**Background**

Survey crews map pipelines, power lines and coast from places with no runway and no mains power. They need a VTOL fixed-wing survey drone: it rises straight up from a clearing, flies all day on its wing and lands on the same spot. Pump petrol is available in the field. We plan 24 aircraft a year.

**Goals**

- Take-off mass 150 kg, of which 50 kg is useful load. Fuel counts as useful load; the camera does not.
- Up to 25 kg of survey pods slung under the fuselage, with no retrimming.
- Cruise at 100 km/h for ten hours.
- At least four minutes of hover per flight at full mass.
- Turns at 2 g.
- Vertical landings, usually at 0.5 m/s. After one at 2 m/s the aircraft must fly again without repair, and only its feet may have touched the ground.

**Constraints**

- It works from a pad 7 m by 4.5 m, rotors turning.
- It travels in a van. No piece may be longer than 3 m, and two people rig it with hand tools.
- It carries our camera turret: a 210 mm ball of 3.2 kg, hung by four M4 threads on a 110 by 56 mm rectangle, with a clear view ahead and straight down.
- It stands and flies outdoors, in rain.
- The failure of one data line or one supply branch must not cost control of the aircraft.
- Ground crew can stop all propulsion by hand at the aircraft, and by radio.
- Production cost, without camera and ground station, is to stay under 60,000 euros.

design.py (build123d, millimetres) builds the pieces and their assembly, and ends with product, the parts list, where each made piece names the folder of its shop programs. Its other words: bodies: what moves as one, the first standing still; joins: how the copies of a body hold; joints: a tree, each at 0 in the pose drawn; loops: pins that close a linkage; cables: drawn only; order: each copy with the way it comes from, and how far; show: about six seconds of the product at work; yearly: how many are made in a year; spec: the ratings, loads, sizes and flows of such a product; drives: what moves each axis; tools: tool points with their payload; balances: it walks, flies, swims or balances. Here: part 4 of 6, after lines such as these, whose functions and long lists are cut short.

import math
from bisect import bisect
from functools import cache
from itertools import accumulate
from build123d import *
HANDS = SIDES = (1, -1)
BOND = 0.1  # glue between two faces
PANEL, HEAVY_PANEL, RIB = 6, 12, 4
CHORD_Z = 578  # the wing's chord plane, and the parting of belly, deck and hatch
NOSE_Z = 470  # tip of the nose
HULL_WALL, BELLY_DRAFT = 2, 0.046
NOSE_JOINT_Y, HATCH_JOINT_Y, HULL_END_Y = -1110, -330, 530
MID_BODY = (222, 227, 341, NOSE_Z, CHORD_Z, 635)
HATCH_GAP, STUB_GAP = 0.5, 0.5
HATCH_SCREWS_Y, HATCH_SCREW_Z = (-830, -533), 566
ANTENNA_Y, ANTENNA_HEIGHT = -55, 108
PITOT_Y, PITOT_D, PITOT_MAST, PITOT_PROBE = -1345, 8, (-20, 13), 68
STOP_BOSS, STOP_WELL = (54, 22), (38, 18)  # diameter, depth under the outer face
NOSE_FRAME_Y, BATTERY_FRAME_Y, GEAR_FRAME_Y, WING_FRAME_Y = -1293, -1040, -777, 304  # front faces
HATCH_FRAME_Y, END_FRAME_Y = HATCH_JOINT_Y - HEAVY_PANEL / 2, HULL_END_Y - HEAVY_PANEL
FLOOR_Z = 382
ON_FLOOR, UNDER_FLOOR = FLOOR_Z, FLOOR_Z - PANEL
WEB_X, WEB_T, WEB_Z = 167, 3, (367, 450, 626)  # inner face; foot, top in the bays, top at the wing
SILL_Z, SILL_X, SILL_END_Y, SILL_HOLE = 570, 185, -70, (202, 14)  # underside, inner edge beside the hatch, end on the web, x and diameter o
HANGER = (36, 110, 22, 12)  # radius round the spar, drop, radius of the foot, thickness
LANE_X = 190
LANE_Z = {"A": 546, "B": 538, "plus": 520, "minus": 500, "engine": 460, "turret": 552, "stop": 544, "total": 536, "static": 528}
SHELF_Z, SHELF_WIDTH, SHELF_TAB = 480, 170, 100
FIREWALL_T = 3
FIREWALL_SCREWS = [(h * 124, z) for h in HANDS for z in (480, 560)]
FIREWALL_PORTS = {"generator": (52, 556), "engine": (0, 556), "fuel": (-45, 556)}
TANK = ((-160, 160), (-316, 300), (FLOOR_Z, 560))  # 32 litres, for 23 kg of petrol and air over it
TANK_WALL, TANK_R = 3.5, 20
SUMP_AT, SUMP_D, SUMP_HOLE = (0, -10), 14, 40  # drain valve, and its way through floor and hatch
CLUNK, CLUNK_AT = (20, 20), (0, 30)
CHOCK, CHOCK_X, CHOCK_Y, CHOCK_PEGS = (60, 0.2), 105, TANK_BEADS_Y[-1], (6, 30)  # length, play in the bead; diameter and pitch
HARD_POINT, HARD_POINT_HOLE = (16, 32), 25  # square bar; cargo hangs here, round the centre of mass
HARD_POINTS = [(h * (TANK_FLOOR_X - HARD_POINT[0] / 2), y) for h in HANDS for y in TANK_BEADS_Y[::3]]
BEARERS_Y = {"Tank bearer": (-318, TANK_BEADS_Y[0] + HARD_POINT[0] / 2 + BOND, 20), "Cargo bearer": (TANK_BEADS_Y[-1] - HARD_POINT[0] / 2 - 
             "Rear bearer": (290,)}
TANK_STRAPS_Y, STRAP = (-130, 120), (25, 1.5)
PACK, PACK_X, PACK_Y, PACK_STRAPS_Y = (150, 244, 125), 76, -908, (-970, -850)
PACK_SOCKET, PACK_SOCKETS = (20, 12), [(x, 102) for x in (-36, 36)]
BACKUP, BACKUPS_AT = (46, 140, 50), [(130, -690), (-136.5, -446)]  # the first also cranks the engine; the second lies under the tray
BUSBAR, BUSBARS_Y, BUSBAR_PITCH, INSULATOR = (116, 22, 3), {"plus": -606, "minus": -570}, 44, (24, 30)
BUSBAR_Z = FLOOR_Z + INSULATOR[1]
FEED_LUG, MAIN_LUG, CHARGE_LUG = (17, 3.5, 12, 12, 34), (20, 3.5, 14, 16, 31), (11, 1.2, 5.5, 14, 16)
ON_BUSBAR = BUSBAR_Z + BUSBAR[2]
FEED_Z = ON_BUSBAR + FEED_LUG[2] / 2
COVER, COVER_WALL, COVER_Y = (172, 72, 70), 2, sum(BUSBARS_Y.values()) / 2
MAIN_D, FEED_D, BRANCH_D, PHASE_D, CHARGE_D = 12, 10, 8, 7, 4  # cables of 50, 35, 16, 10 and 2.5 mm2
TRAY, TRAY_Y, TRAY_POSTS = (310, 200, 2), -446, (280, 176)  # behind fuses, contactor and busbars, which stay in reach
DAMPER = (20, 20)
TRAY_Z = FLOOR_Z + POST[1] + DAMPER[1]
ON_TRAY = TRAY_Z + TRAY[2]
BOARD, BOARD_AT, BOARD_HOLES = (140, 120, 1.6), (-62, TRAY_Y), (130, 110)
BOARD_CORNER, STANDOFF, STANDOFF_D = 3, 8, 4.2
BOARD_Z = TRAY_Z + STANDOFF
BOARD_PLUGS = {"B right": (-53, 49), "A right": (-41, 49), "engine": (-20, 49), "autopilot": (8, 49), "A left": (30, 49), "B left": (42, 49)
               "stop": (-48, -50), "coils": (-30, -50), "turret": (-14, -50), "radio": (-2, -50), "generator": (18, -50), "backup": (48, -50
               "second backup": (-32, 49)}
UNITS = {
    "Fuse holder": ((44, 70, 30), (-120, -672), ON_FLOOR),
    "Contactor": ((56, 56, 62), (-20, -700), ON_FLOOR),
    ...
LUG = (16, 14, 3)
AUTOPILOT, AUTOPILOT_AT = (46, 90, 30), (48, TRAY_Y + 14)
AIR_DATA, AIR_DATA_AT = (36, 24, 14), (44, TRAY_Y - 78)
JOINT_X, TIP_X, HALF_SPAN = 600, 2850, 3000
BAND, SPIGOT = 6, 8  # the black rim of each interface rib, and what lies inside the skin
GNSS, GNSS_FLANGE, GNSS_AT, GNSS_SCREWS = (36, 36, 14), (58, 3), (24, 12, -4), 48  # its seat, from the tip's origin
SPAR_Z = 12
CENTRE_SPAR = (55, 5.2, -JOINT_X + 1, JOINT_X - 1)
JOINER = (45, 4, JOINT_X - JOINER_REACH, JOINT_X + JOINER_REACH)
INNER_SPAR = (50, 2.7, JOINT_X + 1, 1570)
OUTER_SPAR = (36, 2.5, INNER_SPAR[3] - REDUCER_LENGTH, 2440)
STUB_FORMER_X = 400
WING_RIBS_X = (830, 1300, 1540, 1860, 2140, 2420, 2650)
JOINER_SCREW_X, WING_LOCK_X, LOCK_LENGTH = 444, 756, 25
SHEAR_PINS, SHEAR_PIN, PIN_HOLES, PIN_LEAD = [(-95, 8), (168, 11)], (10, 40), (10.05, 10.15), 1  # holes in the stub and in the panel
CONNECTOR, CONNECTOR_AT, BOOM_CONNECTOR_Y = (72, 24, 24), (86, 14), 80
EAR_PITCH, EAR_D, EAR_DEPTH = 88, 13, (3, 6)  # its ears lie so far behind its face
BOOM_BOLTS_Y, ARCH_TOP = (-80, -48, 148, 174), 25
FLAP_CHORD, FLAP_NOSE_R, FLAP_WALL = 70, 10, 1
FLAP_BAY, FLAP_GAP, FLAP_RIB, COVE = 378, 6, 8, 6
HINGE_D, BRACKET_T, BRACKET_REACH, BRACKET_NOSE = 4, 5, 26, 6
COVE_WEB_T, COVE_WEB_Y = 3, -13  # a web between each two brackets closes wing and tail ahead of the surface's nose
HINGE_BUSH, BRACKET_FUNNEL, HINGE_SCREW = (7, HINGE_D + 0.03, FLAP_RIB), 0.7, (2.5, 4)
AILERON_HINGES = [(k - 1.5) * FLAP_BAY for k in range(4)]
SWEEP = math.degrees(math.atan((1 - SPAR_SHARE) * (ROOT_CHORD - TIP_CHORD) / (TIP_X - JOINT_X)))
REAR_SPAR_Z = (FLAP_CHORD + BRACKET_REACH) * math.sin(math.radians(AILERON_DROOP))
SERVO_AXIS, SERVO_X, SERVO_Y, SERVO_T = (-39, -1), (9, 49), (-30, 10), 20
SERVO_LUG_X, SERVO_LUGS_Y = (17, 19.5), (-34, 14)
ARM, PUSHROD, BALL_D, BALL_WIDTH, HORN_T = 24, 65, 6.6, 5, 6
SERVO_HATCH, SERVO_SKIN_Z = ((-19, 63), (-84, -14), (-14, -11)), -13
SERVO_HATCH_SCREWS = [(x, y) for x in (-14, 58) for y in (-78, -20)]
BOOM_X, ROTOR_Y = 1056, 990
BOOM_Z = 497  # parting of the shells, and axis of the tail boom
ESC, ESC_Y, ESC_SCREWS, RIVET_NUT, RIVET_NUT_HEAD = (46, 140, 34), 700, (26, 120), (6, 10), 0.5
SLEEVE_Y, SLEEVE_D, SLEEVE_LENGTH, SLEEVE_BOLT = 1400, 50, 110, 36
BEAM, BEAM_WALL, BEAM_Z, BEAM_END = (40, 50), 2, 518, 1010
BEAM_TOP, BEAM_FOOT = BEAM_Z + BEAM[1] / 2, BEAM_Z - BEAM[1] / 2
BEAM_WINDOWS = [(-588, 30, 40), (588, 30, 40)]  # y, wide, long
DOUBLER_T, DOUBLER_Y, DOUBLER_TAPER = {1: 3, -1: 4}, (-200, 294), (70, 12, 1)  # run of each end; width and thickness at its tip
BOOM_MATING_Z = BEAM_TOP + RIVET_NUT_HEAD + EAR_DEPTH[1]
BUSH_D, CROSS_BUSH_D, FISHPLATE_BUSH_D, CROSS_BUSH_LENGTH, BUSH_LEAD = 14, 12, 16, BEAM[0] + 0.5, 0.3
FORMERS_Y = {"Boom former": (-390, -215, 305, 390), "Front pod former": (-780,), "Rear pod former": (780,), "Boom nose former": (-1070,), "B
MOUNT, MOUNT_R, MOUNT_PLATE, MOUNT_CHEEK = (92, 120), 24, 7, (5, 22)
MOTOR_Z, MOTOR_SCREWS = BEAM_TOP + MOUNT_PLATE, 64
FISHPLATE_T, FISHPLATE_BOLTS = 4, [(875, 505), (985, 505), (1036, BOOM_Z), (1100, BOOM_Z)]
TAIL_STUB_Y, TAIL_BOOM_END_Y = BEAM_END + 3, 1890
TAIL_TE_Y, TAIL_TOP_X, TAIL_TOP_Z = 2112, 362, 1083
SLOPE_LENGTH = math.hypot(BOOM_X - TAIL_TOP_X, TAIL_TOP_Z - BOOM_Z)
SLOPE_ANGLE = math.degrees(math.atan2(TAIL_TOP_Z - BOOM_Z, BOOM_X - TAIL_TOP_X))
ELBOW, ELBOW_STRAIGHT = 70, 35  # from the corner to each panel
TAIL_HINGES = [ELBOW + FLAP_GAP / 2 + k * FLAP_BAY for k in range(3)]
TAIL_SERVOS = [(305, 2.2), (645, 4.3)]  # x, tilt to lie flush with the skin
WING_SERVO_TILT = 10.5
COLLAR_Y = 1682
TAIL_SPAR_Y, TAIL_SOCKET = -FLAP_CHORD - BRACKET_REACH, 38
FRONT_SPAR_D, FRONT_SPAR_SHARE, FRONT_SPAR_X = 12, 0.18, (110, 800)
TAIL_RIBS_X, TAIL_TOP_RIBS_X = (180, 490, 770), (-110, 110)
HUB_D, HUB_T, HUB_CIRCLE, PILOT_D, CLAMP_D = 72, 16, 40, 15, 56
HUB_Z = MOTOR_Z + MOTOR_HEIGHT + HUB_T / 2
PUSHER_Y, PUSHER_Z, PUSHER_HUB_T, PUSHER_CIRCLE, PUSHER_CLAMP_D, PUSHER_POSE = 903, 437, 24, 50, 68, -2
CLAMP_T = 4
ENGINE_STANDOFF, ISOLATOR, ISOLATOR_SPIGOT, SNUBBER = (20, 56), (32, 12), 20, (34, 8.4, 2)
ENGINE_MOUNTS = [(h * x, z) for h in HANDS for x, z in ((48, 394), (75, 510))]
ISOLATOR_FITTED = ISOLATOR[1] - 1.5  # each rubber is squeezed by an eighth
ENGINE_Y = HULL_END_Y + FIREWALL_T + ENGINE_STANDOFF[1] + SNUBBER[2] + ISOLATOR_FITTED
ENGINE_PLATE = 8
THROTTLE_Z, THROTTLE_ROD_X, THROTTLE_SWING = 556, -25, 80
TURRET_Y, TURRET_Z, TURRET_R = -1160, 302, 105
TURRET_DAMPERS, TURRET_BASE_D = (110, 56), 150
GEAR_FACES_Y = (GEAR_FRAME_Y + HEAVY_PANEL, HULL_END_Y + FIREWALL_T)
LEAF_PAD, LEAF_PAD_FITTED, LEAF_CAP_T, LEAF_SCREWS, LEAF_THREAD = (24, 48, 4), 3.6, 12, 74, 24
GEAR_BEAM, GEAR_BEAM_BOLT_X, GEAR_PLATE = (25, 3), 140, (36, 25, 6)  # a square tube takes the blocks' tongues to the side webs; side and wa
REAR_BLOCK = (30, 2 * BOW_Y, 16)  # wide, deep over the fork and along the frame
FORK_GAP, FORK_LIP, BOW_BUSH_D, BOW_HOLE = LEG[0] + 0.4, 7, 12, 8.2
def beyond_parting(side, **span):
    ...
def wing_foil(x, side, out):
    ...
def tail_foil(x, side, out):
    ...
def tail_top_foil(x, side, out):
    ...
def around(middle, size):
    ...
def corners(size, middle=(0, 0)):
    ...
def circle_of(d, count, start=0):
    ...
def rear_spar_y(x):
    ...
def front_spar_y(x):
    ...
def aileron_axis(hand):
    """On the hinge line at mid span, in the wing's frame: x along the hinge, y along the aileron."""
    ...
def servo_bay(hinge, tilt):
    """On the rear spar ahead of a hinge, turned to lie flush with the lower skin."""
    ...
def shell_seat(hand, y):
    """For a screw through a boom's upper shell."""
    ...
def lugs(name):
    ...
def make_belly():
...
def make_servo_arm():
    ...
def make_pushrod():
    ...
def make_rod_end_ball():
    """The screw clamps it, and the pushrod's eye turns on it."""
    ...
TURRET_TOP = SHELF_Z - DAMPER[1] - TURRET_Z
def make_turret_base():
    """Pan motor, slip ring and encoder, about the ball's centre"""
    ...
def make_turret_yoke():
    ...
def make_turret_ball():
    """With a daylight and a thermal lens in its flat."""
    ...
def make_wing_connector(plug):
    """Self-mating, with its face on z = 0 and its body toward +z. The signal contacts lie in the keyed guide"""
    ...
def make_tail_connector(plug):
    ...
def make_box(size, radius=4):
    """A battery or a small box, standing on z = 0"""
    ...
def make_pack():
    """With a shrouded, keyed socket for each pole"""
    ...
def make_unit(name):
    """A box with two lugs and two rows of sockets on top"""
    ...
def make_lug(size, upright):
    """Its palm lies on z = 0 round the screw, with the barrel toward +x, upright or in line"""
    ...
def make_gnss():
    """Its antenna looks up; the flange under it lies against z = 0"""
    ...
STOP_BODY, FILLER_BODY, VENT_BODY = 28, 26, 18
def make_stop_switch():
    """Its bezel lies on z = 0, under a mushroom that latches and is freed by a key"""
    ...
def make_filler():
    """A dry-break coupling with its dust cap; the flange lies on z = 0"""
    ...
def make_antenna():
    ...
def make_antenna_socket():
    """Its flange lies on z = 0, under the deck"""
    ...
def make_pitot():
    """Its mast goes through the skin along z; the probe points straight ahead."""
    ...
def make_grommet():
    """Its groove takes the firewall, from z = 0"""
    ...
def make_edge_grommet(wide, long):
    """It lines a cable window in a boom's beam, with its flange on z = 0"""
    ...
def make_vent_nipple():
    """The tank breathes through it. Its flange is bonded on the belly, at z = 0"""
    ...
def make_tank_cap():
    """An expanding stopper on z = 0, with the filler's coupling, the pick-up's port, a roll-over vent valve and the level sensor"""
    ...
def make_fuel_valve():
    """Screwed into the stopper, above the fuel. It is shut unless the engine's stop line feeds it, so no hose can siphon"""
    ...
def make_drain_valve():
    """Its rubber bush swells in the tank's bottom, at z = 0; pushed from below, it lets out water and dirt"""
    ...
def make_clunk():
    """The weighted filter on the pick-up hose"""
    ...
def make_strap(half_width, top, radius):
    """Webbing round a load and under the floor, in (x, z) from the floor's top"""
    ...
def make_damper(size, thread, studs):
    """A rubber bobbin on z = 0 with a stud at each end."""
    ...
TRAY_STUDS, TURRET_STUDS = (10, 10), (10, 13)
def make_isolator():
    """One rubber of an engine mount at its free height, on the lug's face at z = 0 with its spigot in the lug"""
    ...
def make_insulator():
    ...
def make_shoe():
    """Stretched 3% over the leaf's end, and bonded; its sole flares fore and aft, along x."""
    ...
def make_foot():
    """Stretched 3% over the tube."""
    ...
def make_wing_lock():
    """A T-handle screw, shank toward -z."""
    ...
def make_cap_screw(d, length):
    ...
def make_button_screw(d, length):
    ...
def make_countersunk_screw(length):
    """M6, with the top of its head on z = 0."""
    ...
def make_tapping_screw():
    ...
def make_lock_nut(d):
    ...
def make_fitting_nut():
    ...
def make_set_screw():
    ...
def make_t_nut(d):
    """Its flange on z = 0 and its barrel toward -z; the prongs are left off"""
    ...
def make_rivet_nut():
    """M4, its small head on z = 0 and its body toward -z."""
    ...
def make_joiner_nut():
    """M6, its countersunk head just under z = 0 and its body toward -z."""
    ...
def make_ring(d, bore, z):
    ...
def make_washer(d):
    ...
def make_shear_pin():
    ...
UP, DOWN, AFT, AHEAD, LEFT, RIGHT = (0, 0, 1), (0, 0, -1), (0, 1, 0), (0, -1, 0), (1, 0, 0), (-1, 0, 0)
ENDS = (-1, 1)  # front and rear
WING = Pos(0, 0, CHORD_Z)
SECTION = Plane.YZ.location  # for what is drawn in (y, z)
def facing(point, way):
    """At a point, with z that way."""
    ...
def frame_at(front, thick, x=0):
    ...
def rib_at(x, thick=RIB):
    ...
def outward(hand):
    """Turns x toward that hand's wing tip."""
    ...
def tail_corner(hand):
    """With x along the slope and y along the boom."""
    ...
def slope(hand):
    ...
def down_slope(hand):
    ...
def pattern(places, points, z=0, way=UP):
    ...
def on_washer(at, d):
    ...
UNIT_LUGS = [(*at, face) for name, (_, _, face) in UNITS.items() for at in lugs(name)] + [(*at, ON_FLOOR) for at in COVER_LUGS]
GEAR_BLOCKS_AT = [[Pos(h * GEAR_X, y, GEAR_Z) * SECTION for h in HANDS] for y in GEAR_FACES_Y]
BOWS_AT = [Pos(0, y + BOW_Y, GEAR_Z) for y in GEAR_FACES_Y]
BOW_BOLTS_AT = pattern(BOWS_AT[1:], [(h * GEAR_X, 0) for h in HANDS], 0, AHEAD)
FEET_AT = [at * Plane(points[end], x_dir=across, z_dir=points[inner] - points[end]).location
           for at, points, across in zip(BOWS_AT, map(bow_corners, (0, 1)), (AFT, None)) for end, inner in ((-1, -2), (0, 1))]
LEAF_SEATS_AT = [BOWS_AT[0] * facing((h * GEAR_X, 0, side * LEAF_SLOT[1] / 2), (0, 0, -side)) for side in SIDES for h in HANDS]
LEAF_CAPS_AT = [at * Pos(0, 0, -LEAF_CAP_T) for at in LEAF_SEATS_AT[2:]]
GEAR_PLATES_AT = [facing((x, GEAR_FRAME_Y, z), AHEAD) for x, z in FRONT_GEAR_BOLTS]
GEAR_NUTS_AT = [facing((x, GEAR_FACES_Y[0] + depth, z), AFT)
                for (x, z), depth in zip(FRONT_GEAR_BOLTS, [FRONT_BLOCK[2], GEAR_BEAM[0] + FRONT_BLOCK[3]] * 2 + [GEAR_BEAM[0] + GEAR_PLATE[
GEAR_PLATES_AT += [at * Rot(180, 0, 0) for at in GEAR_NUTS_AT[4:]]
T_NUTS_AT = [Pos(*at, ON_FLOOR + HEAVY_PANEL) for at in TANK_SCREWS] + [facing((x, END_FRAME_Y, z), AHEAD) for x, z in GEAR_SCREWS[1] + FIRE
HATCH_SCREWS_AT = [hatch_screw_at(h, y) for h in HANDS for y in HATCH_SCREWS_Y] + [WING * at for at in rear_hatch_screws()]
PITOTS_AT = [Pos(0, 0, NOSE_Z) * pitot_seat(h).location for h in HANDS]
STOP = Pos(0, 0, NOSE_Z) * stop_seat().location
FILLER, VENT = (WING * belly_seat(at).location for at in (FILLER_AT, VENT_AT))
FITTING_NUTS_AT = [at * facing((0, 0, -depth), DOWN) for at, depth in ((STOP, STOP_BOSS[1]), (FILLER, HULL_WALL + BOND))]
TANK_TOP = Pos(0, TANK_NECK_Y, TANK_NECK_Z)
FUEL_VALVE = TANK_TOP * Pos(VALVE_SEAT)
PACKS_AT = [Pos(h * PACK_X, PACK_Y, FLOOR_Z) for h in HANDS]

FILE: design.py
LANDING_Y = HATCH_FRAME_Y - BOND - PANEL
BOARD_PLACE = Pos(*BOARD_AT, BOARD_Z)
TURRET = Pos(0, TURRET_Y, TURRET_Z)
TURRET_MOUNTS = corners(TURRET_DAMPERS, (0, TURRET_Y))
# Seats of the washers on plywood
HARD_POINTS_AT, TURRET_NUTS_AT = [Pos(*at, ON_FLOOR) for at in HARD_POINTS], [Pos(*at, SHELF_Z + PANEL) for at in TURRET_MOUNTS]
INSULATOR_SCREWS_AT, POST_SCREWS_AT, TANK_SCREWS_AT = ([facing((*at, UNDER_FLOOR), DOWN) for at in points] for points in (INSULATORS, POSTS, TANK_SCREWS))
# The lugs' palms on the busbars; the charger's lies on the minus lead's
FEED_LUGS_AT = [Pos(h * BUSBAR_PITCH, y, ON_BUSBAR) * outward(h) for y in BUSBARS_Y.values() for h in HANDS]
MAIN_LUGS_AT = [Pos(0, y, ON_BUSBAR) for y in BUSBARS_Y.values()]
CHARGE_LUG_AT = MAIN_LUGS_AT[1] * Pos(0, 0, MAIN_LUG[1]) * outward(-1)
TERMINALS_AT = [at * Pos(0, 0, size[1]) for places, size in ((FEED_LUGS_AT, FEED_LUG), (MAIN_LUGS_AT[:1], MAIN_LUG), ([CHARGE_LUG_AT], CHARGE_LUG)) for at in places]
ENGINE = Pos(0, ENGINE_Y, PUSHER_Z)
# The front face of each engine lug, then each rear face
LUG_FACES_AT = [facing((x, y, z), way) for y, way in ((ENGINE_Y, AHEAD), (ENGINE_Y + ENGINE_PLATE, AFT)) for x, z in ENGINE_MOUNTS]
PUSHER = facing((0, PUSHER_Y, PUSHER_Z), AHEAD) * Rot(0, 0, PUSHER_POSE)

BOOMS_AT = [Pos(h * BOOM_X, 0, 0) for h in HANDS]
MOTORS_AT = [Pos(h * BOOM_X, f * ROTOR_Y, MOTOR_Z) * Rot(0, 0, 90 - 90 * f) for h in HANDS for f in ENDS]
BELLS_AT = [at * Rot(0, 0, 90) for at in MOTORS_AT]
HUBS_AT = [at * Pos(0, 0, HUB_Z - MOTOR_Z) for at in BELLS_AT]
# Middle, way of the head and half the grip of each bolt across a boom
MOUNT_BOLTS_AT = [(Vector(h * BOOM_X, y, z), (h, 0, 0), MOUNT_HALF) for h in HANDS for y, z in MOUNT_CROSS_BOLTS]
CROSS_BOLTS = MOUNT_BOLTS_AT + [(Vector(h * BOOM_X, SLEEVE_Y + SLEEVE_BOLT, BOOM_Z), UP, SLEEVE_D / 2) for h in HANDS]
FISHPLATE_BOLTS_AT = [(Vector(h * BOOM_X, y, z), (h, 0, 0), CROSS_BUSH_LENGTH / 2 + FISHPLATE_T) for h in HANDS for y, z in FISHPLATE_BOLTS]
SHELL_SCREWS_AT = [at * Pos(0, 0, BOOM_Z) * shell_seat(*screw).location * Pos(0, 0, BOND / 2) for at in BOOMS_AT for screw in SHELL_SCREWS]
# The connectors' faces: wing sockets, wing plugs, boom sockets, boom plugs
CONNECTORS_AT = [[WING * facing((h * JOINT_X, *CONNECTOR_AT), (way * h, 0, 0)) for h in HANDS] for way in (-1, 1)]
CONNECTORS_AT += [[at * Plane((0, BOOM_CONNECTOR_Y, BOOM_MATING_Z), x_dir=AFT, z_dir=way).location for at in BOOMS_AT] for way in (UP, DOWN)]
RECEIVERS_AT = [WING * Pos(h * (TIP_X + GNSS_AT[0]), *GNSS_AT[1:]) for h in HANDS]
REAR_SPARS_AT = [WING * Pos(h * REAR_SPAR_X[0], rear_spar_y(REAR_SPAR_X[0]), REAR_SPAR_Z) * outward(h) * Rot(0, 0, -h * SWEEP) for h in HANDS]
AILERONS_AT = [WING * aileron_axis(h) for h in HANDS]
TAIL_TOP = Pos(0, TAIL_TE_Y, TAIL_TOP_Z) * tail_setting()
# The second bracket of each hinge holds its rod
HELD_HINGES_AT = [at * Pos(h * AILERON_HINGES[1], 0, 0) for h, at in zip(HANDS, AILERONS_AT)] + [slope(h) * Pos(h * TAIL_HINGES[1], -FLAP_CHORD, 0) for h in HANDS]
RUDDERVATORS_X = [(a + b) / 2 for a, b in zip(TAIL_HINGES, TAIL_HINGES[1:])]

# Name, middle of the hinge, the pushrod's distance from it, tilt and hand of the servo, bays, degrees each way
SURFACES = [(f"{word} aileron", at, 0, WING_SERVO_TILT, -h, 3, 20) for word, h, at in zip(("left", "right"), HANDS, AILERONS_AT)]
SURFACES += [(f"{word} {level} ruddervator", slope(h) * Pos(h * x, -FLAP_CHORD, 0), h * (servo - x), tilt, h, 1, 25)
             for word, h in zip(("left", "right"), HANDS) for level, x, (servo, tilt) in zip(("upper", "lower"), RUDDERVATORS_X, TAIL_SERVOS)]


def flap_ribs_x(bays, horn):
    cuts = [(k - bays / 2) * FLAP_BAY for k in range(bays + 1)]
    return [x + way * (FLAP_GAP + FLAP_RIB) / 2 for a, b in zip(cuts, cuts[1:]) for x, way in ((a, 1), (b, -1))] + [horn]


def linkage(shaft, pin):
    """Places of the arm and the pushrod between a servo's shaft and the pin of a horn."""
    far = (shaft.inverse() * pin).position
    swing = math.atan2(far.Y, -far.Z) - math.acos((ARM ** 2 + far.length ** 2 - PUSHROD ** 2) / (2 * ARM * far.length))
    near = Vector(0, math.sin(swing), -math.cos(swing)) * ARM
    return shaft * Rot(math.degrees(swing), 0, 0), shaft * Pos(near) * Rot(math.degrees(math.atan2(far.Z - near.Z, far.Y - near.Y)), 0, 0)


FLAP_RIBS_AT = [at * Pos(x, 0, 0) for _, at, horn, _, h, bays, _ in SURFACES for x in flap_ribs_x(bays, horn + h * (BALL_WIDTH + HORN_T) / 2)]
# Seven servo sets: those of the surfaces, then the throttle's
HORNS_AT = [at * Pos(x, 0, 0) for _, at, x, *_ in SURFACES]
BAYS_AT = [servo_bay(at, surface[3]) for at, surface in zip(HORNS_AT, SURFACES)]
THROTTLE_FRAME = ENGINE * Pos(THROTTLE) * Rot(180, 0, 0)
THROTTLE_AT = THROTTLE_FRAME * Rot(-THROTTLE_SWING / 2, 0, 0)
SERVO_HANDS = [surface[4] for surface in SURFACES] + [1]
SHAFTS_AT = [at * Pos(0, *SERVO_AXIS) for at in BAYS_AT] + [THROTTLE_FRAME * Pos(0, -PUSHROD, 0)]
PINS_AT = [at * Pos(0, 0, -ARM) for at in (*HORNS_AT, THROTTLE_AT)]
ARMS_AT, PUSHRODS_AT = zip(*map(linkage, SHAFTS_AT, PINS_AT))
SERVOS_AT = [at * Rot(0, 90 - 90 * h, 0) for at, h in zip(SHAFTS_AT, SERVO_HANDS)]
BALL_SCREWS_AT = [[at * facing((-h * BALL_WIDTH / 2, 0, 0), (-h, 0, 0)) for at, h in zip(places, SERVO_HANDS)] for places in (PUSHRODS_AT, PINS_AT)]
LUG_SCREWS_AT = [at * facing((SERVO_LUG_X[0], y, 0), RIGHT) for at in SERVOS_AT for y in SERVO_LUGS_Y]
RIB_NAMES = [f"Wing rib {letter}" for letter in "ABCDEFG"]


def wing_ribs(k):
    return [WING * rib_at(h * WING_RIBS_X[k]) * make_wing_rib(WING_RIBS_X[k]) for h in HANDS]


def slope_ribs(k):
    return [slope(h) * rib_at(h * TAIL_RIBS_X[k]) * make_slope_rib(TAIL_RIBS_X[k]) for h in HANDS]


def cove_webs(tail, bay):
    hinges = [slope(h) * Pos(0, -FLAP_CHORD, 0) for h in HANDS] if tail else AILERONS_AT
    return [at * Pos(0, COVE_WEB_Y, 0) * outward(h) * frame_at(-COVE_WEB_T / 2, COVE_WEB_T) * make_cove_web(tail, bay) for h, at in zip(HANDS, hinges)]


def bearers(name):
    return [frame_at(y, RIB) * make_bearer(name) for y in BEARERS_Y[name]]


def on_spar_line(x):
    return [Pos(0, 0, CHORD_Z + SPAR_Z) * outward(h) * Pos(x, 0, 0) for h in HANDS]


def formers(name):
    return [at * Pos(0, y, BOOM_Z) * make_boom_former(name) for at in BOOMS_AT for y in FORMERS_Y[name]]


def unit(name):
    _, middle, face = UNITS[name]
    return Pos(*middle, face) * make_unit(name)


if __name__ == "__main__":
    assembly = Compound(children=[
        WING * make_belly(),  # Belly-1
        WING * make_stub_skin(1),  # Left stub skin-1
        WING * make_stub_skin(-1),  # Right stub skin-1
        WING * make_deck(),  # Deck-1
        WING * make_hatch(),  # Hatch-1
        WING * make_rear_hatch(),  # Rear hatch-1
        WING * make_tank_hatch(),  # Tank hatch-1
        WING * make_hatch_ledge(),  # Hatch ledge-1
        WING * make_seal(seal_ring()),  # Rear hatch seal-1
        WING * make_seal(beyond_parting(1, y=(NOSE_JOINT_Y + HATCH_GAP, NOSE_JOINT_Y + PANEL))),  # Front arch seal-1
        WING * make_seal(beyond_parting(1, y=(LANDING_Y, LANDING_Y + PANEL))),  # Rear arch seal-1
        Pos(0, 0, NOSE_Z) * make_nose_cone(),  # Nose cone-1
        Pos(0, 0, NOSE_Z) * make_pitot_boss(1),  # Left pitot boss-1
        Pos(0, 0, NOSE_Z) * make_pitot_boss(-1),  # Right pitot boss-1
        Pos(0, 0, NOSE_Z) * make_stop_boss(),  # Stop boss-1
        *[Pos(0, y, CHORD_Z) * outward(h) * make_hatch_tab() for h in HANDS for y in HATCH_SCREWS_Y],  # Hatch tab
        *[at * Pos(0, 0, -HULL_WALL - BOND) * make_ring(5, 4, (-6, 0)) for at in HATCH_SCREWS_AT],  # Hatch insert
        *[at * Pos(0, 0, 0.8 * BOND) * make_button_screw(4, 8) for at in HATCH_SCREWS_AT],  # Hatch screw
        frame_at(NOSE_FRAME_Y, PANEL) * make_nose_frame(),  # Nose frame-1
        frame_at(NOSE_JOINT_Y - PANEL, PANEL) * make_joint_frame(NOSE_JOINT_Y - PANEL),  # Nose ring-1
        frame_at(NOSE_JOINT_Y, PANEL) * make_joint_frame(NOSE_JOINT_Y),  # Joint frame-1
        frame_at(BATTERY_FRAME_Y, PANEL) * make_battery_frame(),  # Battery frame-1
        frame_at(GEAR_FRAME_Y, HEAVY_PANEL) * make_gear_frame(),  # Gear frame-1
        frame_at(HATCH_FRAME_Y, HEAVY_PANEL) * make_hatch_frame(),  # Hatch frame-1
        frame_at(LANDING_Y, PANEL) * make_hatch_landing(),  # Hatch landing-1
        frame_at(WING_FRAME_Y, PANEL) * make_wing_frame(),  # Wing frame-1
        frame_at(END_FRAME_Y, HEAVY_PANEL) * make_end_frame(),  # End frame-1
        frame_at(HULL_END_Y, FIREWALL_T) * make_firewall(),  # Firewall-1
        *[rib_at(h * (WEB_X + WEB_T / 2), WEB_T) * make_side_web() for h in HANDS],  # Side web
        *[Pos(0, 0, SILL_Z + PANEL / 2) * Rot(0, 90 - 90 * h, 0) * make_sill() for h in HANDS],  # Sill
        *[Pos(0, 0, CHORD_Z + SPAR_Z) * rib_at(h * (WEB_X + WEB_T + BOND + HANGER[3] / 2), HANGER[3]) * make_spar_hanger() for h in HANDS],  # Spar hanger
        Pos(0, 0, UNDER_FLOOR) * make_battery_floor(),  # Battery floor-1
        Pos(0, 0, UNDER_FLOOR) * make_payload_floor(),  # Payload floor-1
        Pos(0, 0, UNDER_FLOOR) * make_tank_floor(),  # Tank floor-1
        *[Pos(0, 0, ON_FLOOR + HEAVY_PANEL / 2) * Rot(0, 90 - 90 * h, 0) * Pos(0, 0, -HEAVY_PANEL / 2) * make_tank_rail() for h in HANDS],  # Tank rail
        *bearers("Tank bearer"),  # Tank bearer
        *bearers("Cargo bearer"),  # Cargo bearer
        *bearers("Rear bearer"),  # Rear bearer
        *[Pos(h * CHOCK_X, CHOCK_Y, ON_FLOOR) * make_tank_chock() for h in HANDS],  # Tank chock
        *[on_washer(at, 6) * make_button_screw(6, 20) for at in TANK_SCREWS_AT],  # Tank screw, thread lock
        Pos(0, 0, UNDER_FLOOR) * make_engine_floor(),  # Engine floor-1
        Pos(0, 0, SHELF_Z) * make_turret_shelf(),  # Turret shelf-1
        *[at * make_t_nut(6) for at in T_NUTS_AT],  # T-nut
        *[Pos(*at, UNDER_FLOOR - HARD_POINT[1]) * make_hard_point() for at in HARD_POINTS],  # Hard point
        *[on_washer(at, 6) * make_button_screw(6, 16) for at in HARD_POINTS_AT],  # Hard point screw, thread lock
        *[at * make_washer(6) for at in HARD_POINTS_AT + INSULATOR_SCREWS_AT + TANK_SCREWS_AT],  # Washer M6
        *[at * make_washer(4) for at in POST_SCREWS_AT + TURRET_NUTS_AT],  # Washer M4
        *[facing((x, HULL_END_Y + FIREWALL_T, z), AFT) * make_cap_screw(6, 16) for x, z in FIREWALL_SCREWS],  # Firewall screw, thread lock
        *[facing((x, HULL_END_Y, z), AFT) * make_grommet() for x, z in FIREWALL_PORTS.values()],  # Grommet
        VENT * make_vent_nipple(),  # Vent nipple-1
        FILLER * Pos(0, 0, BOND) * make_filler(),  # Filler coupling-1
        Pos(0, 0, 0) * make_fuel_tank(),  # Fuel tank-1
        TANK_TOP * make_tank_cap(),  # Tank stopper-1
        FUEL_VALVE * make_fuel_valve(),  # Fuel valve-1
        Pos(*CLUNK_AT, FLOOR_Z + TANK_WALL) * make_clunk(),  # Fuel clunk-1
        Pos(*SUMP_AT, FLOOR_Z) * make_drain_valve(),  # Drain valve-1
        *[Pos(0, y, FLOOR_Z) * make_strap(TANK[0][1], TANK[2][1] - FLOOR_Z, TANK_R) for y in TANK_STRAPS_Y],  # Tank strap
        *[at * make_pack() for at in PACKS_AT],  # Lift battery
        *[Pos(0, y, FLOOR_Z) * make_strap(PACK_X + PACK[0] / 2, PACK[2], 0) for y in PACK_STRAPS_Y],  # Battery strap
        *[Pos(*at, FLOOR_Z) * make_box(BACKUP) for at in BACKUPS_AT],  # Backup battery
        *[Pos(*at, FLOOR_Z) * make_strap(BACKUP[0] / 2, BACKUP[2], 0) for at in BACKUPS_AT],  # Backup strap
        unit("Fuse holder"),  # Fuse holder-1
        unit("Contactor"),  # Contactor-1
        unit("Starter relay"),  # Starter relay-1
        unit("Rangefinder"),  # Rangefinder-1
        unit("Power unit"),  # Power unit-1
        unit("Charger"),  # Charger-1
        unit("Engine controller"),  # Engine controller-1
        unit("Fuel pump"),  # Fuel pump-1
        unit("Radio"),  # Radio-1
        *[Pos(x, y, z + LUG[2]) * make_cap_screw(4, 12) for x, y, z in UNIT_LUGS],  # Unit screw, thread lock
        *[facing((x, y, UNDER_FLOOR), DOWN) * make_t_nut(4) for x, y, z in UNIT_LUGS if z == ON_FLOOR],  # Floor nut
        *[facing((*at, TRAY_Z), DOWN) * make_lock_nut(4) for at in lugs("Radio")],  # Unit nut
        *[Pos(*at, FLOOR_Z) * make_insulator() for at in INSULATORS],  # Insulator
        *[on_washer(at, 6) * make_cap_screw(6, 16) for at in INSULATOR_SCREWS_AT],  # Insulator screw, thread lock
        *[Pos(0, y, BUSBAR_Z) * make_busbar() for y in BUSBARS_Y.values()],  # Busbar
        *[at * make_lug(FEED_LUG, False) for at in FEED_LUGS_AT],  # Feed lug
        *[at * make_lug(MAIN_LUG, True) for at in MAIN_LUGS_AT],  # Main lug
        CHARGE_LUG_AT * make_lug(CHARGE_LUG, True),  # Charge lug-1
        *[at * make_cap_screw(6, 16) for at in TERMINALS_AT],  # Terminal screw, thread lock
        *[facing((0, y, BUSBAR_Z), DOWN) * make_lock_nut(6) for y in BUSBARS_Y.values()],  # Terminal nut
        Pos(0, COVER_Y, FLOOR_Z) * make_busbar_cover(),  # Busbar cover-1
        *[Pos(*at, FLOOR_Z) * make_tray_post() for at in POSTS],  # Tray post
        *[on_washer(at, 4) * make_cap_screw(4, 16) for at in POST_SCREWS_AT],  # Post screw, thread lock
        *[Pos(*at, TRAY_Z - DAMPER[1]) * make_damper(DAMPER, 4, TRAY_STUDS) for at in POSTS],  # Tray damper
        Pos(0, 0, TRAY_Z) * make_avionics_tray(),  # Avionics tray-1
        *[Pos(*at, ON_TRAY) * make_lock_nut(4) for at in POSTS],  # Tray nut
        *[Pos(*at, TRAY_Z) * make_ring(STANDOFF_D, 3, (0, STANDOFF)) for at in corners(BOARD_HOLES, BOARD_AT)],  # Board standoff
        BOARD_PLACE * make_power_board(),  # Power board-1
        *[at * make_cap_screw(3, 6) for at in pattern([BOARD_PLACE], corners(BOARD_HOLES), BOARD[2])],  # Board screw, thread lock
        Pos(*AUTOPILOT_AT, ON_TRAY) * make_box(AUTOPILOT),  # Autopilot-1
        Pos(*AIR_DATA_AT, ON_TRAY) * make_box(AIR_DATA),  # Air data sensor-1
        STOP * Pos(0, 0, -STOP_WELL[1]) * make_stop_switch(),  # Stop switch-1
        *[at * make_fitting_nut() for at in FITTING_NUTS_AT],  # Fitting nut
        Pos(0, ANTENNA_Y, MID_BODY[-1] + BOND / 2) * make_antenna(),  # Antenna-1
        Pos(0, ANTENNA_Y, MID_BODY[-1] - HULL_WALL - BOND / 2) * make_antenna_socket(),  # Antenna socket-1
        *[at * make_pitot() for at in PITOTS_AT],  # Pitot tube
        TURRET * make_turret_base(),  # Turret base-1
        TURRET * make_turret_yoke(),  # Turret yoke-1
        TURRET * make_turret_ball(),  # Camera ball-1
        *[Pos(*at, SHELF_Z - DAMPER[1]) * make_damper(DAMPER, 4, TURRET_STUDS) for at in TURRET_MOUNTS],  # Turret damper
        *[on_washer(at, 4) * make_lock_nut(4) for at in TURRET_NUTS_AT],  # Turret nut
        Pos(0, GEAR_FACES_Y[0] + GEAR_BEAM[0] / 2, GEAR_BEAM_Z) * make_gear_beam(),  # Gear beam-1
        *[at * make_front_block() for at in GEAR_BLOCKS_AT[0]],  # Front gear block
        *[at * make_gear_plate() for at in GEAR_PLATES_AT],  # Gear plate
        *[at * Pos(0, 0, GEAR_PLATE[2]) * make_countersunk_screw(60) for at in GEAR_PLATES_AT[:len(FRONT_GEAR_BOLTS)]],  # Gear bolt
        *[at * make_lock_nut(6) for at in GEAR_NUTS_AT],  # Gear nut
        BOWS_AT[0] * make_front_bow(),  # Front landing bow-1
        *[at * make_leaf_pad() for at in LEAF_SEATS_AT],  # Leaf pad
        *[at * make_leaf_cap() for at in LEAF_CAPS_AT],  # Leaf cap
        *[at * make_cap_screw(8, 30) for at in pattern(LEAF_CAPS_AT, [(0, y) for y in around(0, LEAF_SCREWS)], 0, DOWN)],  # Leaf screw, thread lock
        *[at * make_rear_block() for at in GEAR_BLOCKS_AT[1]],  # Rear gear block
        *[facing((x, GEAR_FACES_Y[1] + REAR_BLOCK[2], z), AFT) * make_cap_screw(6, 30) for x, z in GEAR_SCREWS[1]],  # Gear screw, thread lock
        BOWS_AT[1] * make_rear_bow(),  # Rear landing bow-1
        *[at * Pos(0, 0, -BOW_BUSH[2] / 2) * make_bush(BOW_BUSH) for at in BOW_BOLTS_AT],  # Bow bush
        *[at * Pos(0, 0, FORK_GAP / 2 + FORK_LIP) * make_cap_screw(8, 55) for at in BOW_BOLTS_AT],  # Bow bolt
        *[at * facing((0, 0, -FORK_GAP / 2 - FORK_LIP), DOWN) * make_lock_nut(8) for at in BOW_BOLTS_AT],  # Bow nut
        *[at * make_shoe() for at in FEET_AT[:2]],  # Front foot
        *[at * make_foot() for at in FEET_AT[2:]],  # Foot
        *[facing((x, HULL_END_Y + FIREWALL_T, z), AFT) * make_engine_standoff() for x, z in ENGINE_MOUNTS],  # Engine standoff
        *[facing((x, HULL_END_Y, z), AHEAD) * make_cap_screw(8, 16) for x, z in ENGINE_MOUNTS],  # Standoff screw, thread lock
        *[at * make_isolator() for at in LUG_FACES_AT],  # Engine isolator
        *[at * Pos(0, 0, -ENGINE_PLATE - ISOLATOR_FITTED) * make_bush(ISOLATOR_SLEEVE) for at in LUG_FACES_AT[:4]],  # Isolator sleeve
        *[at * Pos(0, 0, ISOLATOR_FITTED) * make_ring(*SNUBBER[:2], (0, SNUBBER[2])) for at in LUG_FACES_AT],  # Snubbing washer
        *[at * Pos(0, 0, ISOLATOR_FITTED + SNUBBER[2]) * make_cap_screw(8, 50) for at in LUG_FACES_AT[4:]],  # Engine bolt, thread lock
        ENGINE * make_engine(),  # Engine-1
        PUSHER * Pos(0, 0, PUSHER_HUB_T / 2) * make_crankshaft(),  # Crankshaft-1
        THROTTLE_AT * make_throttle_shaft(),  # Throttle shaft-1
        PUSHER * make_propeller(False, 1),  # Pusher propeller-1
        PUSHER * Pos(0, 0, -PUSHER_HUB_T / 2 - CLAMP_T) * make_pusher_clamp(),  # Pusher clamp-1
        *[at * make_cap_screw(6, 40) for at in pattern([PUSHER], circle_of(PUSHER_CIRCLE, 6), -PUSHER_HUB_T / 2 - CLAMP_T, DOWN)],  # Pusher screw, thread lock
        WING * Pos(CENTRE_SPAR[2], 0, SPAR_Z) * make_tube("Centre spar"),  # Centre spar-1
        WING * Pos(CENTRE_SPAR[2], rear_spar_y(JOINT_X), REAR_SPAR_Z) * make_tube("Centre rear spar"),  # Centre rear spar-1
        *[WING * rib_at(h * STUB_FORMER_X) * make_stub_former() for h in HANDS],  # Stub former
        WING * rib_at(JOINT_X, 0) * make_interface_rib(False, -1),  # Left stub rib-1
        WING * rib_at(-JOINT_X, 0) * make_interface_rib(False, 1),  # Right stub rib-1
        WING * rib_at(JOINT_X, 0) * make_interface_rib(True, 1),  # Left root rib-1
        WING * rib_at(-JOINT_X, 0) * make_interface_rib(True, -1),  # Right root rib-1
        *[WING * facing((h * (JOINT_X - BAND - SPIGOT), *at), (h, 0, 0)) * make_shear_pin() for h in HANDS for at in SHEAR_PINS],  # Shear pin
        *[at * make_wing_connector(False) for at in CONNECTORS_AT[0]],  # Wing socket
        *[at * make_wing_connector(True) for at in CONNECTORS_AT[1]],  # Wing plug
        *[at * make_wing_connector(False) for at in CONNECTORS_AT[2]],  # Boom socket
        *[at * make_wing_connector(True) for at in CONNECTORS_AT[3]],  # Boom plug
        *[at * make_button_screw(4, 12) for pair in CONNECTORS_AT for at in pattern(pair, [(x, 0) for x in around(0, EAR_PITCH)], EAR_DEPTH[0], DOWN)],  # Connector screw
        *[at * make_tube("Wing joiner") for at in on_spar_line(JOINER[2])],  # Wing joiner

        *[at * facing((0, 0, -JOINER[0] / 2), DOWN) * make_joiner_nut() for x in (JOINER_SCREW_X, WING_LOCK_X) for at in on_spar_line(x)],  # Joiner nut
        *[at * facing((0, 0, -CENTRE_SPAR[0] / 2), DOWN) * make_cap_screw(6, LOCK_LENGTH) for at in on_spar_line(JOINER_SCREW_X)],  # Joiner screw, thread lock
        *[at * facing((0, 0, -INNER_SPAR[0] / 2), DOWN) * Rot(0, 0, 90) * make_wing_lock() for at in on_spar_line(WING_LOCK_X)],  # Wing lock
        *[at * make_tube("Inner spar") for at in on_spar_line(INNER_SPAR[2])],  # Inner spar
        *[at * SECTION * make_spar_reducer() for at in on_spar_line(OUTER_SPAR[2])],  # Spar reducer
        *[at * make_tube("Outer spar") for at in on_spar_line(OUTER_SPAR[2])],  # Outer spar
        *[at * make_tube("Rear spar") for at in REAR_SPARS_AT],  # Rear spar
        *wing_ribs(0),  # Wing rib A
        *wing_ribs(1),  # Wing rib B
        *wing_ribs(2),  # Wing rib C
        *wing_ribs(3),  # Wing rib D
        *wing_ribs(4),  # Wing rib E
        *wing_ribs(5),  # Wing rib F
        *wing_ribs(6),  # Wing rib G
        *[WING * at * SECTION * make_boom_rib() for at in BOOMS_AT],  # Boom rib
        WING * make_wing_skin(1, 1),  # Left upper wing skin-1
        WING * make_wing_skin(1, -1),  # Left lower wing skin-1
        WING * make_wing_skin(-1, 1),  # Right upper wing skin-1
        WING * make_wing_skin(-1, -1),  # Right lower wing skin-1
        WING * make_seam_tape(wing_foil, WING_TAPE_X, 1),  # Left wing tape-1
        WING * make_seam_tape(wing_foil, WING_TAPE_X, -1),  # Right wing tape-1
        Pos(TIP_X, 0, CHORD_Z) * make_wing_tip(1),  # Left wing tip-1
        Pos(-TIP_X, 0, CHORD_Z) * make_wing_tip(-1),  # Right wing tip-1
        *[at * make_gnss() for at in RECEIVERS_AT],  # Satellite receiver
        *[at * make_tapping_screw() for at in pattern(RECEIVERS_AT, [(0, y) for y in around(0, GNSS_SCREWS)], -GNSS_FLANGE[1], DOWN)],  # Receiver screw
        *[at * rib_at(h * x, BRACKET_T) * make_hinge_bracket() for h, at in zip(HANDS, AILERONS_AT) for x in AILERON_HINGES],  # Hinge bracket
        *[at * Pos(AILERON_HINGES[0] - BRACKET_T / 2, 0, 0) * make_tube("Aileron hinge rod") for at in AILERONS_AT],  # Aileron hinge rod
        *cove_webs(False, 0),  # Aileron web A
        *cove_webs(False, 1),  # Aileron web B
        *cove_webs(False, 2),  # Aileron web C
        *[at * rib_at(h * NOTCH_RIB_X) * make_notch_rib() for h, at in zip(HANDS, AILERONS_AT)],  # Notch rib
        *[at * facing((0, 0, -HINGE_D / 2 - HINGE_SCREW[1]), DOWN) * make_set_screw() for at in HELD_HINGES_AT],  # Hinge screw, thread lock
        *[at * Rot(0, turn, 0) * make_flap_skin(3) for at in AILERONS_AT for turn in (0, 180)],  # Aileron skin
        *[at * Rot(0, turn, 0) * make_flap_skin(1) for _, at, *_ in SURFACES[2:] for turn in (0, 180)],  # Ruddervator skin
        *[at * make_flap_rib() for at in FLAP_RIBS_AT],  # Flap rib
        *[at * rib_at(0, FLAP_RIB) * make_bush(HINGE_BUSH) for at in FLAP_RIBS_AT],  # Hinge bush
        *[at * Pos(h * (BALL_WIDTH + HORN_T) / 2, 0, 0) * make_horn() for at, h in zip(HORNS_AT, SERVO_HANDS)],  # Horn
        *[at * Pos(h * sum(SERVO_HATCH[0]) / 2, 0, 0) * make_servo_frame() for at, h in zip(BAYS_AT, SERVO_HANDS)],  # Servo frame
        *[at * make_servo_hatch(1) for at, h in zip(BAYS_AT, SERVO_HANDS) if h > 0],  # Servo hatch A
        *[at * make_servo_hatch(-1) for at, h in zip(BAYS_AT, SERVO_HANDS) if h < 0],  # Servo hatch B
        *[at * facing((h * x, y, SERVO_HATCH[2][0]), DOWN) * make_tapping_screw() for at, h in zip(BAYS_AT, SERVO_HANDS) for x, y in SERVO_HATCH_SCREWS],  # Servo hatch screw
        *[at * make_servo_case() for at in SERVOS_AT],  # Servo
        *[at * outward(h) * make_servo_arm() for at, h in zip(ARMS_AT, SERVO_HANDS)],  # Servo arm
        *[at * make_tapping_screw() for at in LUG_SCREWS_AT[:-2]],  # Servo screw
        *[at * make_cap_screw(3, 12) for at in LUG_SCREWS_AT[-2:]],  # Throttle servo screw, thread lock
        *[at * make_pushrod() for at in PUSHRODS_AT],  # Pushrod
        *[at * make_rod_end_ball() for ends in zip(PUSHRODS_AT, PINS_AT) for at in ends],  # Rod end ball
        *[at * make_cap_screw(3, 10) for at in BALL_SCREWS_AT[0] + BALL_SCREWS_AT[1][-1:]],  # Link screw, thread lock
        *[at * make_cap_screw(3, 16) for at in BALL_SCREWS_AT[1][:-1]],  # Horn screw
        *[at * facing((0, 0, -BALL_WIDTH - HORN_T), DOWN) * make_lock_nut(3) for at in BALL_SCREWS_AT[1][:-1]],  # Horn nut
        *[at * Pos(0, 0, BEAM_Z) * make_boom_beam() for at in BOOMS_AT],  # Boom beam
        *[at * Pos(0, 0, BEAM_TOP) * make_doubler(1) for at in BOOMS_AT],  # Upper doubler
        *[at * Pos(0, 0, BEAM_FOOT) * Rot(0, 180, 0) * make_doubler(-1) for at in BOOMS_AT],  # Lower doubler
        *[at * Pos(0, y, BEAM_FOOT) * make_bush(CRUSH_BUSH) for at in BOOMS_AT for y in BOOM_BOLTS_Y],  # Crush bush
        *[facing(middle, way) * Pos(0, 0, -CROSS_BUSH_LENGTH / 2) * make_bush(CROSS_BUSH) for middle, way, _ in MOUNT_BOLTS_AT],  # Cross bush
        *[facing(middle, way) * Pos(0, 0, -CROSS_BUSH_LENGTH / 2) * make_bush(FISHPLATE_BUSH) for middle, way, _ in FISHPLATE_BOLTS_AT],  # Fishplate bush
        *[at * Pos(0, y, BEAM_TOP) * make_edge_grommet(*size) for at in BOOMS_AT for y, *size in BEAM_WINDOWS],  # Short edge grommet
        *[at * make_cap_screw(8, 80) for at in pattern(BOOMS_AT, [(0, y) for y in BOOM_BOLTS_Y], BEAM_FOOT - DOUBLER_T[-1], DOWN)],  # Boom bolt, thread lock
        *formers("Boom former"),  # Boom former
        *formers("Front pod former"),  # Front pod former
        *formers("Rear pod former"),  # Rear pod former
        *formers("Boom nose former"),  # Boom nose former
        *formers("Boom end former"),  # Boom end former
        *[at * Pos(0, 0, BOOM_Z) * make_boom_shell(1) for at in BOOMS_AT],  # Upper boom shell
        *[at * Pos(0, 0, BOOM_Z) * make_boom_shell(-1) for at in BOOMS_AT],  # Lower boom shell
        *[at * make_tapping_screw() for at in SHELL_SCREWS_AT],  # Shell screw
        *[at * make_motor_mount() for at in MOTORS_AT],  # Motor mount
        *[at * make_motor_stator() for at in MOTORS_AT],  # Lift motor stator
        *[at * Pos(0, 0, z) * make_motor_bearing() for at in MOTORS_AT for z in MOTOR_BEARINGS_Z],  # Lift motor bearing
        *[at * make_motor_bell() for at in BELLS_AT],  # Lift motor bell
        *[at * make_cap_screw(6, 16) for at in pattern(MOTORS_AT, corners((MOTOR_SCREWS, MOTOR_SCREWS)), -MOUNT_PLATE, DOWN)],  # Motor screw, thread lock
        *[at * make_propeller(True, -1) for at in HUBS_AT[::3]],  # Clockwise lift rotor
        *[at * make_propeller(True, 1) for at in HUBS_AT[1:3]],  # Anticlockwise lift rotor
        *[at * Pos(0, 0, HUB_T / 2) * make_rotor_clamp() for at in HUBS_AT],  # Rotor clamp
        *[at * make_cap_screw(6, 30) for at in pattern(HUBS_AT, circle_of(HUB_CIRCLE, 4, 45), HUB_T / 2 + CLAMP_T)],  # Rotor screw, thread lock
        *[at * Pos(0, f * ESC_Y, BEAM_TOP) * make_speed_controller() for at in BOOMS_AT for f in ENDS],  # Speed controller
        *[at * make_rivet_nut() for at in pattern(BOOMS_AT, RIVET_NUT_HOLES, BEAM_TOP)],  # Rivet nut
        *[at * make_cap_screw(4, 40) for at in pattern(BOOMS_AT, ESC_HOLES, BEAM_TOP + ESC[2] - ESC_FINS)],  # Controller screw, thread lock
        *[at * rib_at(h * (CROSS_BUSH_LENGTH + FISHPLATE_T) / 2, FISHPLATE_T) * make_fishplate() for at in BOOMS_AT for h in HANDS],  # Fishplate
        *[facing(middle, way) * Pos(0, 0, half) * make_cap_screw(6, 60) for middle, way, half in CROSS_BOLTS],  # Cross bolt
        *[facing(middle, way) * facing((0, 0, -half), DOWN) * make_lock_nut(6) for middle, way, half in CROSS_BOLTS],  # Cross nut
        *[facing(middle, way) * Pos(0, 0, half) * make_cap_screw(8, 60) for middle, way, half in FISHPLATE_BOLTS_AT],  # Fishplate bolt
        *[facing(middle, way) * facing((0, 0, -half), DOWN) * make_lock_nut(8) for middle, way, half in FISHPLATE_BOLTS_AT],  # Fishplate nut
        *[at * Pos(0, TAIL_STUB_Y, BOOM_Z) * Rot(0, 0, 90) * make_tube("Tail stub") for at in BOOMS_AT],  # Tail stub
        *[at * facing((0, SLEEVE_Y - SLEEVE_LENGTH / 2, BOOM_Z), AFT) * make_tail_sleeve() for at in BOOMS_AT],  # Tail sleeve
        *[at * facing((0, SLEEVE_Y, BOOM_Z), AHEAD) * make_tail_connector(False) for at in BOOMS_AT],  # Tail socket
        *[at * facing((0, SLEEVE_Y, BOOM_Z), AFT) * make_tail_connector(True) for at in BOOMS_AT],  # Tail plug
        *[at * Pos(0, SLEEVE_Y, BOOM_Z) * Rot(0, 0, 90) * make_tube("Tail boom") for at in BOOMS_AT],  # Tail boom
        *[at * facing((0, COLLAR_Y, BOOM_Z), AFT) * make_tail_collar() for at in BOOMS_AT],  # Tail collar
        tail_corner(1) * Pos(SLOPE_LENGTH, 0, 0) * make_tail_root(1),  # Left tail root-1
        tail_corner(-1) * Pos(-SLOPE_LENGTH, 0, 0) * make_tail_root(-1),  # Right tail root-1
        *[tail_corner(h) * Rot(0, -h * SLOPE_ANGLE / 2, 0) * make_tail_elbow() for h in HANDS],  # Tail elbow
        slope(1) * make_slope_skin(1, 1),  # Left upper tail skin-1
        slope(1) * make_slope_skin(1, -1),  # Left lower tail skin-1
        slope(-1) * make_slope_skin(-1, 1),  # Right upper tail skin-1
        slope(-1) * make_slope_skin(-1, -1),  # Right lower tail skin-1
        *[down_slope(h) * make_seam_tape(tail_foil, SLOPE_TAPE_X) for h in HANDS],  # Tail tape
        TAIL_TOP * make_seam_tape(tail_top_foil, TOP_TAPE_X),  # Tail top tape-1
        *[down_slope(h) * Pos(ELBOW - TAIL_SOCKET + 1, TAIL_SPAR_Y, 0) * make_tube("Slope spar") for h in HANDS],  # Slope spar
        *[down_slope(h) * Pos(FRONT_SPAR_X[0], front_spar_y(FRONT_SPAR_X[0]), 0) * Rot(0, 0, -FRONT_SWEEP) * make_tube("Slope front spar") for h in HANDS],  # Slope front spar
        *slope_ribs(0),  # Tail rib A
        *slope_ribs(1),  # Tail rib B
        *slope_ribs(2),  # Tail rib C
        *[slope(h) * Pos(0, -FLAP_CHORD, 0) * rib_at(h * x, BRACKET_T) * make_hinge_bracket() for h in HANDS for x in TAIL_HINGES],  # Hinge bracket
        *[down_slope(h) * Pos(TAIL_HINGES[0] - BRACKET_T / 2, -FLAP_CHORD, 0) * make_tube("Tail hinge rod") for h in HANDS],  # Tail hinge rod
        *cove_webs(True, 0),  # Tail web A
        *cove_webs(True, 1),  # Tail web B
        *[TAIL_TOP * Rot(0, turn, 0) * make_tail_top_skin() for turn in (0, 180)],  # Tail top skin
        Pos(-TUBES["Tail top spar"][2] / 2, TAIL_TE_Y + TAIL_SPAR_Y, TAIL_TOP_Z) * make_tube("Tail top spar"),  # Tail top spar-1
        *[TAIL_TOP * rib_at(x) * make_tail_top_rib() for x in TAIL_TOP_RIBS_X],  # Tail top rib
    ])


# ---------------------------------------------------------------- Cables and hoses

RED, DARK, LEAD, HOSE = "red silicone", "black silicone", "grey plastic", "yellow plastic"
LANE_RISERS_Y = {"A": 58, "B": 66, "plus": 84, "minus": 108}
LANE_TURNS_Y = (-1075, -750)
PAIR = 5.2  # the leads of bus A and bus B lie so far apart
WING_LANE_Z = CHORD_Z + CONNECTOR_AT[1]


def cable(d, finish, *corners_at):
    """Straight runs through these corners, each rounded to a little over three diameters."""
    points = [Vector(p) for p in corners_at]
    ways = [(b - a).normalized() for a, b in zip(points, points[1:])]
    marks = [(points[0], ways[0])]
    for p, before, after in zip(points[1:], ways, ways[1:]):
        reach = max(3 * d * math.tan(math.radians(before.get_angle(after)) / 2), d)
        marks += [(p - before * reach, before), (p + after * reach, after)]
    marks.append((points[-1], ways[-1]))
    kept = [mark for mark, last in zip(marks, [None, *marks]) if not last or (mark[0] - last[0]).length > 0.5]
    return {"d": d, "finish": finish, "through": [["airframe", list(p), list(way)] for p, way in kept]}


def socket(name, end, across=0):
    """On top of a unit, at its front (-1) or rear (1)."""
    size, (x, y), face = UNITS[name]
    return Vector(x + across, y + end * size[1] / 4, face + size[2])


def plug(name):
    return (BOARD_PLACE * Pos(*BOARD_PLUGS[name], BOARD[2])).position


def level(point, z):
    return Vector(point).X, Vector(point).Y, z


def bridge(d, finish, a, b, z):
    """Up from one socket, across at that height and down into another."""
    return cable(d, finish, a, level(a, z), level(b, z), b)


def to_wing(hand, lane, y):
    """From a place in a lane to the wing's socket: under the centre spar, up behind it and out through the stub."""
    x, z, riser = hand * LANE_X, LANE_Z[lane], LANE_RISERS_Y[lane]
    return (x, y, z), (x, riser, z), (x, riser, WING_LANE_Z), (hand * (JOINT_X - CONNECTOR[2]), riser, WING_LANE_Z)


def past_packs(hand, z):
    """Forward along the side wall, so that the lift packs come straight up out of the hatch."""
    return [(hand * LANE_X, y, z) for y in LANE_TURNS_Y[::-1]]


def barrel(at, size):
    """The mouth of an upright lug."""
    return (at * Pos(size[3], 0, size[4])).position


def on_backup(x, y, k=0):
    return Vector(BACKUPS_AT[k][0] + x, BACKUPS_AT[k][1] + y, FLOOR_Z + BACKUP[2])


def lift_cables():
    """The link between the packs is the service disconnect."""
    link, minus, plus, other = ((at * Pos(*pole, PACK[2] + PACK_SOCKET[1])).position for at in PACKS_AT for pole in PACK_SOCKETS)
    over, (to_plus, to_minus) = link.Z + 40, (barrel(at, MAIN_LUG) for at in MAIN_LUGS_AT)
    return [
        bridge(MAIN_D, RED, link, other, over),
        bridge(MAIN_D, RED, plus, socket("Fuse holder", -1, -7), over),
        bridge(MAIN_D, RED, socket("Fuse holder", 1, -7), socket("Contactor", -1), 496),
        bridge(MAIN_D, RED, socket("Contactor", 1, 10), to_plus, 530),
        bridge(MAIN_D, DARK, minus, to_minus, over),
        *(cable(FEED_D, finish, (h * (BUSBAR_PITCH + FEED_LUG[4]), y, FEED_Z), (h * LANE_X, y, FEED_Z), *to_wing(h, lane, y)) for h in HANDS
          for (lane, y), finish in zip(BUSBARS_Y.items(), (RED, DARK))),
        # The packs are charged ahead of the contactor, through the holder's small fuse: an open contactor leaves the rotors dead
        bridge(CHARGE_D, RED, socket("Contactor", -1, -12), socket("Fuse holder", -1, 9), 458),
        bridge(CHARGE_D, RED, socket("Fuse holder", 1, 9), socket("Charger", -1, -12), 462),
        bridge(CHARGE_D, DARK, barrel(CHARGE_LUG_AT, CHARGE_LUG), socket("Charger", -1), 468),
    ]


def board_cables():
    def from_plug(name, z, *onward, across=0):
        start = plug(name) + (across, 0, 0)
        return start, level(start, z), *onward

    def under_tray(d, name, across, over, edge, under, end):
        """Round the tray's edge to a unit under it."""
        x = plug(name).X + across
        return cable(d, LEAD, *from_plug(name, over, (x, edge, over), (x, edge, under), level(end, under), end, across=across))

    def to_nose(name, y, *onward):
        z = LANE_Z[name]
        return from_plug(name, z, (plug(name).X, y, z), (-LANE_X, y, z), (-LANE_X, LANE_TURNS_Y[0], z), *onward)

    high, stop_z, button = LANE_Z["turret"], LANE_Z["stop"], [(STOP * Pos(0, 0, -STOP_WELL[1] - STOP_BODY - run)).position for run in (16, 0)]
    (front, back), low, bay_y, control, inside = around(TRAY_Y, TRAY[1]), LANE_Z["engine"], WING_FRAME_Y + 42, socket("Engine controller", -1), 20 - LANE_X
    return [
        *(cable(5, LEAD, *from_plug(f"{bus} {word}", LANE_Z[bus]), *to_wing(h, bus, plug(f"{bus} {word}").Y)) for word, h in zip(("left", "right"), HANDS) for bus in "AB"),
        cable(6, LEAD, *from_plug("engine", 556, (inside, -430, 556), (inside, -430, low), (-LANE_X, HATCH_FRAME_Y - 20, low), (-LANE_X, bay_y, low),
                                  (control.X, bay_y, low), level(control, low), control, across=-3)),
        under_tray(4, "engine", 4, 536, back + 5, 472, socket("Power unit", 1, 3)), under_tray(6, "generator", 0, 548, front - 7, 480, socket("Power unit", -1, -18)),
        bridge(6, LEAD, plug("backup"), on_backup(-10, 60), 576),
        under_tray(6, "second backup", 0, 531, back + 5, 470, on_backup(11.5, 46, 1)),
        cable(5, LEAD, *to_nose("stop", -545, (-135, LANE_TURNS_Y[0], stop_z), (-135, -1150, stop_z), (-105, -1185, stop_z), (-105, -1215, 505), *button)),
        bridge(4, LEAD, plug("coils") - (2, 0, 0), socket("Contactor", -1, 12), 566), bridge(4, LEAD, plug("coils") + (2, 0, 0), socket("Starter relay", 1, -6), 572),
        cable(5, LEAD, *to_nose("turret", -560, (-4, LANE_TURNS_Y[0], high), (-4, TURRET_Y, high), (-4, TURRET_Y, TURRET_Z + TURRET_TOP + 10))),
        bridge(4, LEAD, plug("radio"), socket("Radio", -1, -9), 558),
        bridge(6, LEAD, plug("autopilot"), on_autopilot(-12, 14), 556),
    ]


def on_autopilot(x, y):
    return Vector(AUTOPILOT_AT[0] + x, AUTOPILOT_AT[1] + y, ON_TRAY + AUTOPILOT[2])


def pitot_hose(hand, line):
    """Total or static pressure, from a pitot tube's mast to its port on the air data sensor."""
    way, z = (1 if line == "total" else -1), LANE_Z[line]
    mast = [(PITOTS_AT[HANDS.index(hand)] * Pos(0, 0, PITOT_MAST[0] - run)).position + (0, 0, 2 * way) for run in (0, 30)]
    port = Vector(AIR_DATA_AT[0] + 9 * hand, AIR_DATA_AT[1] - 5 * way, ON_TRAY + AIR_DATA[2])
    return cable(4, HOSE, *mast, (hand * 64, -1290, 450 + 2 * way), (hand * 64, -1266, 450 + 2 * way), (hand * 122, -1245, 470 + 2 * way), (hand * 122, -1170, z),
                 (hand * 122, LANE_TURNS_Y[0], z), *past_packs(hand, z)[::-1], (hand * 168, -700, z), (hand * 168, port.Y, 534 + 3 * way), level(port, 534 + 3 * way), port)
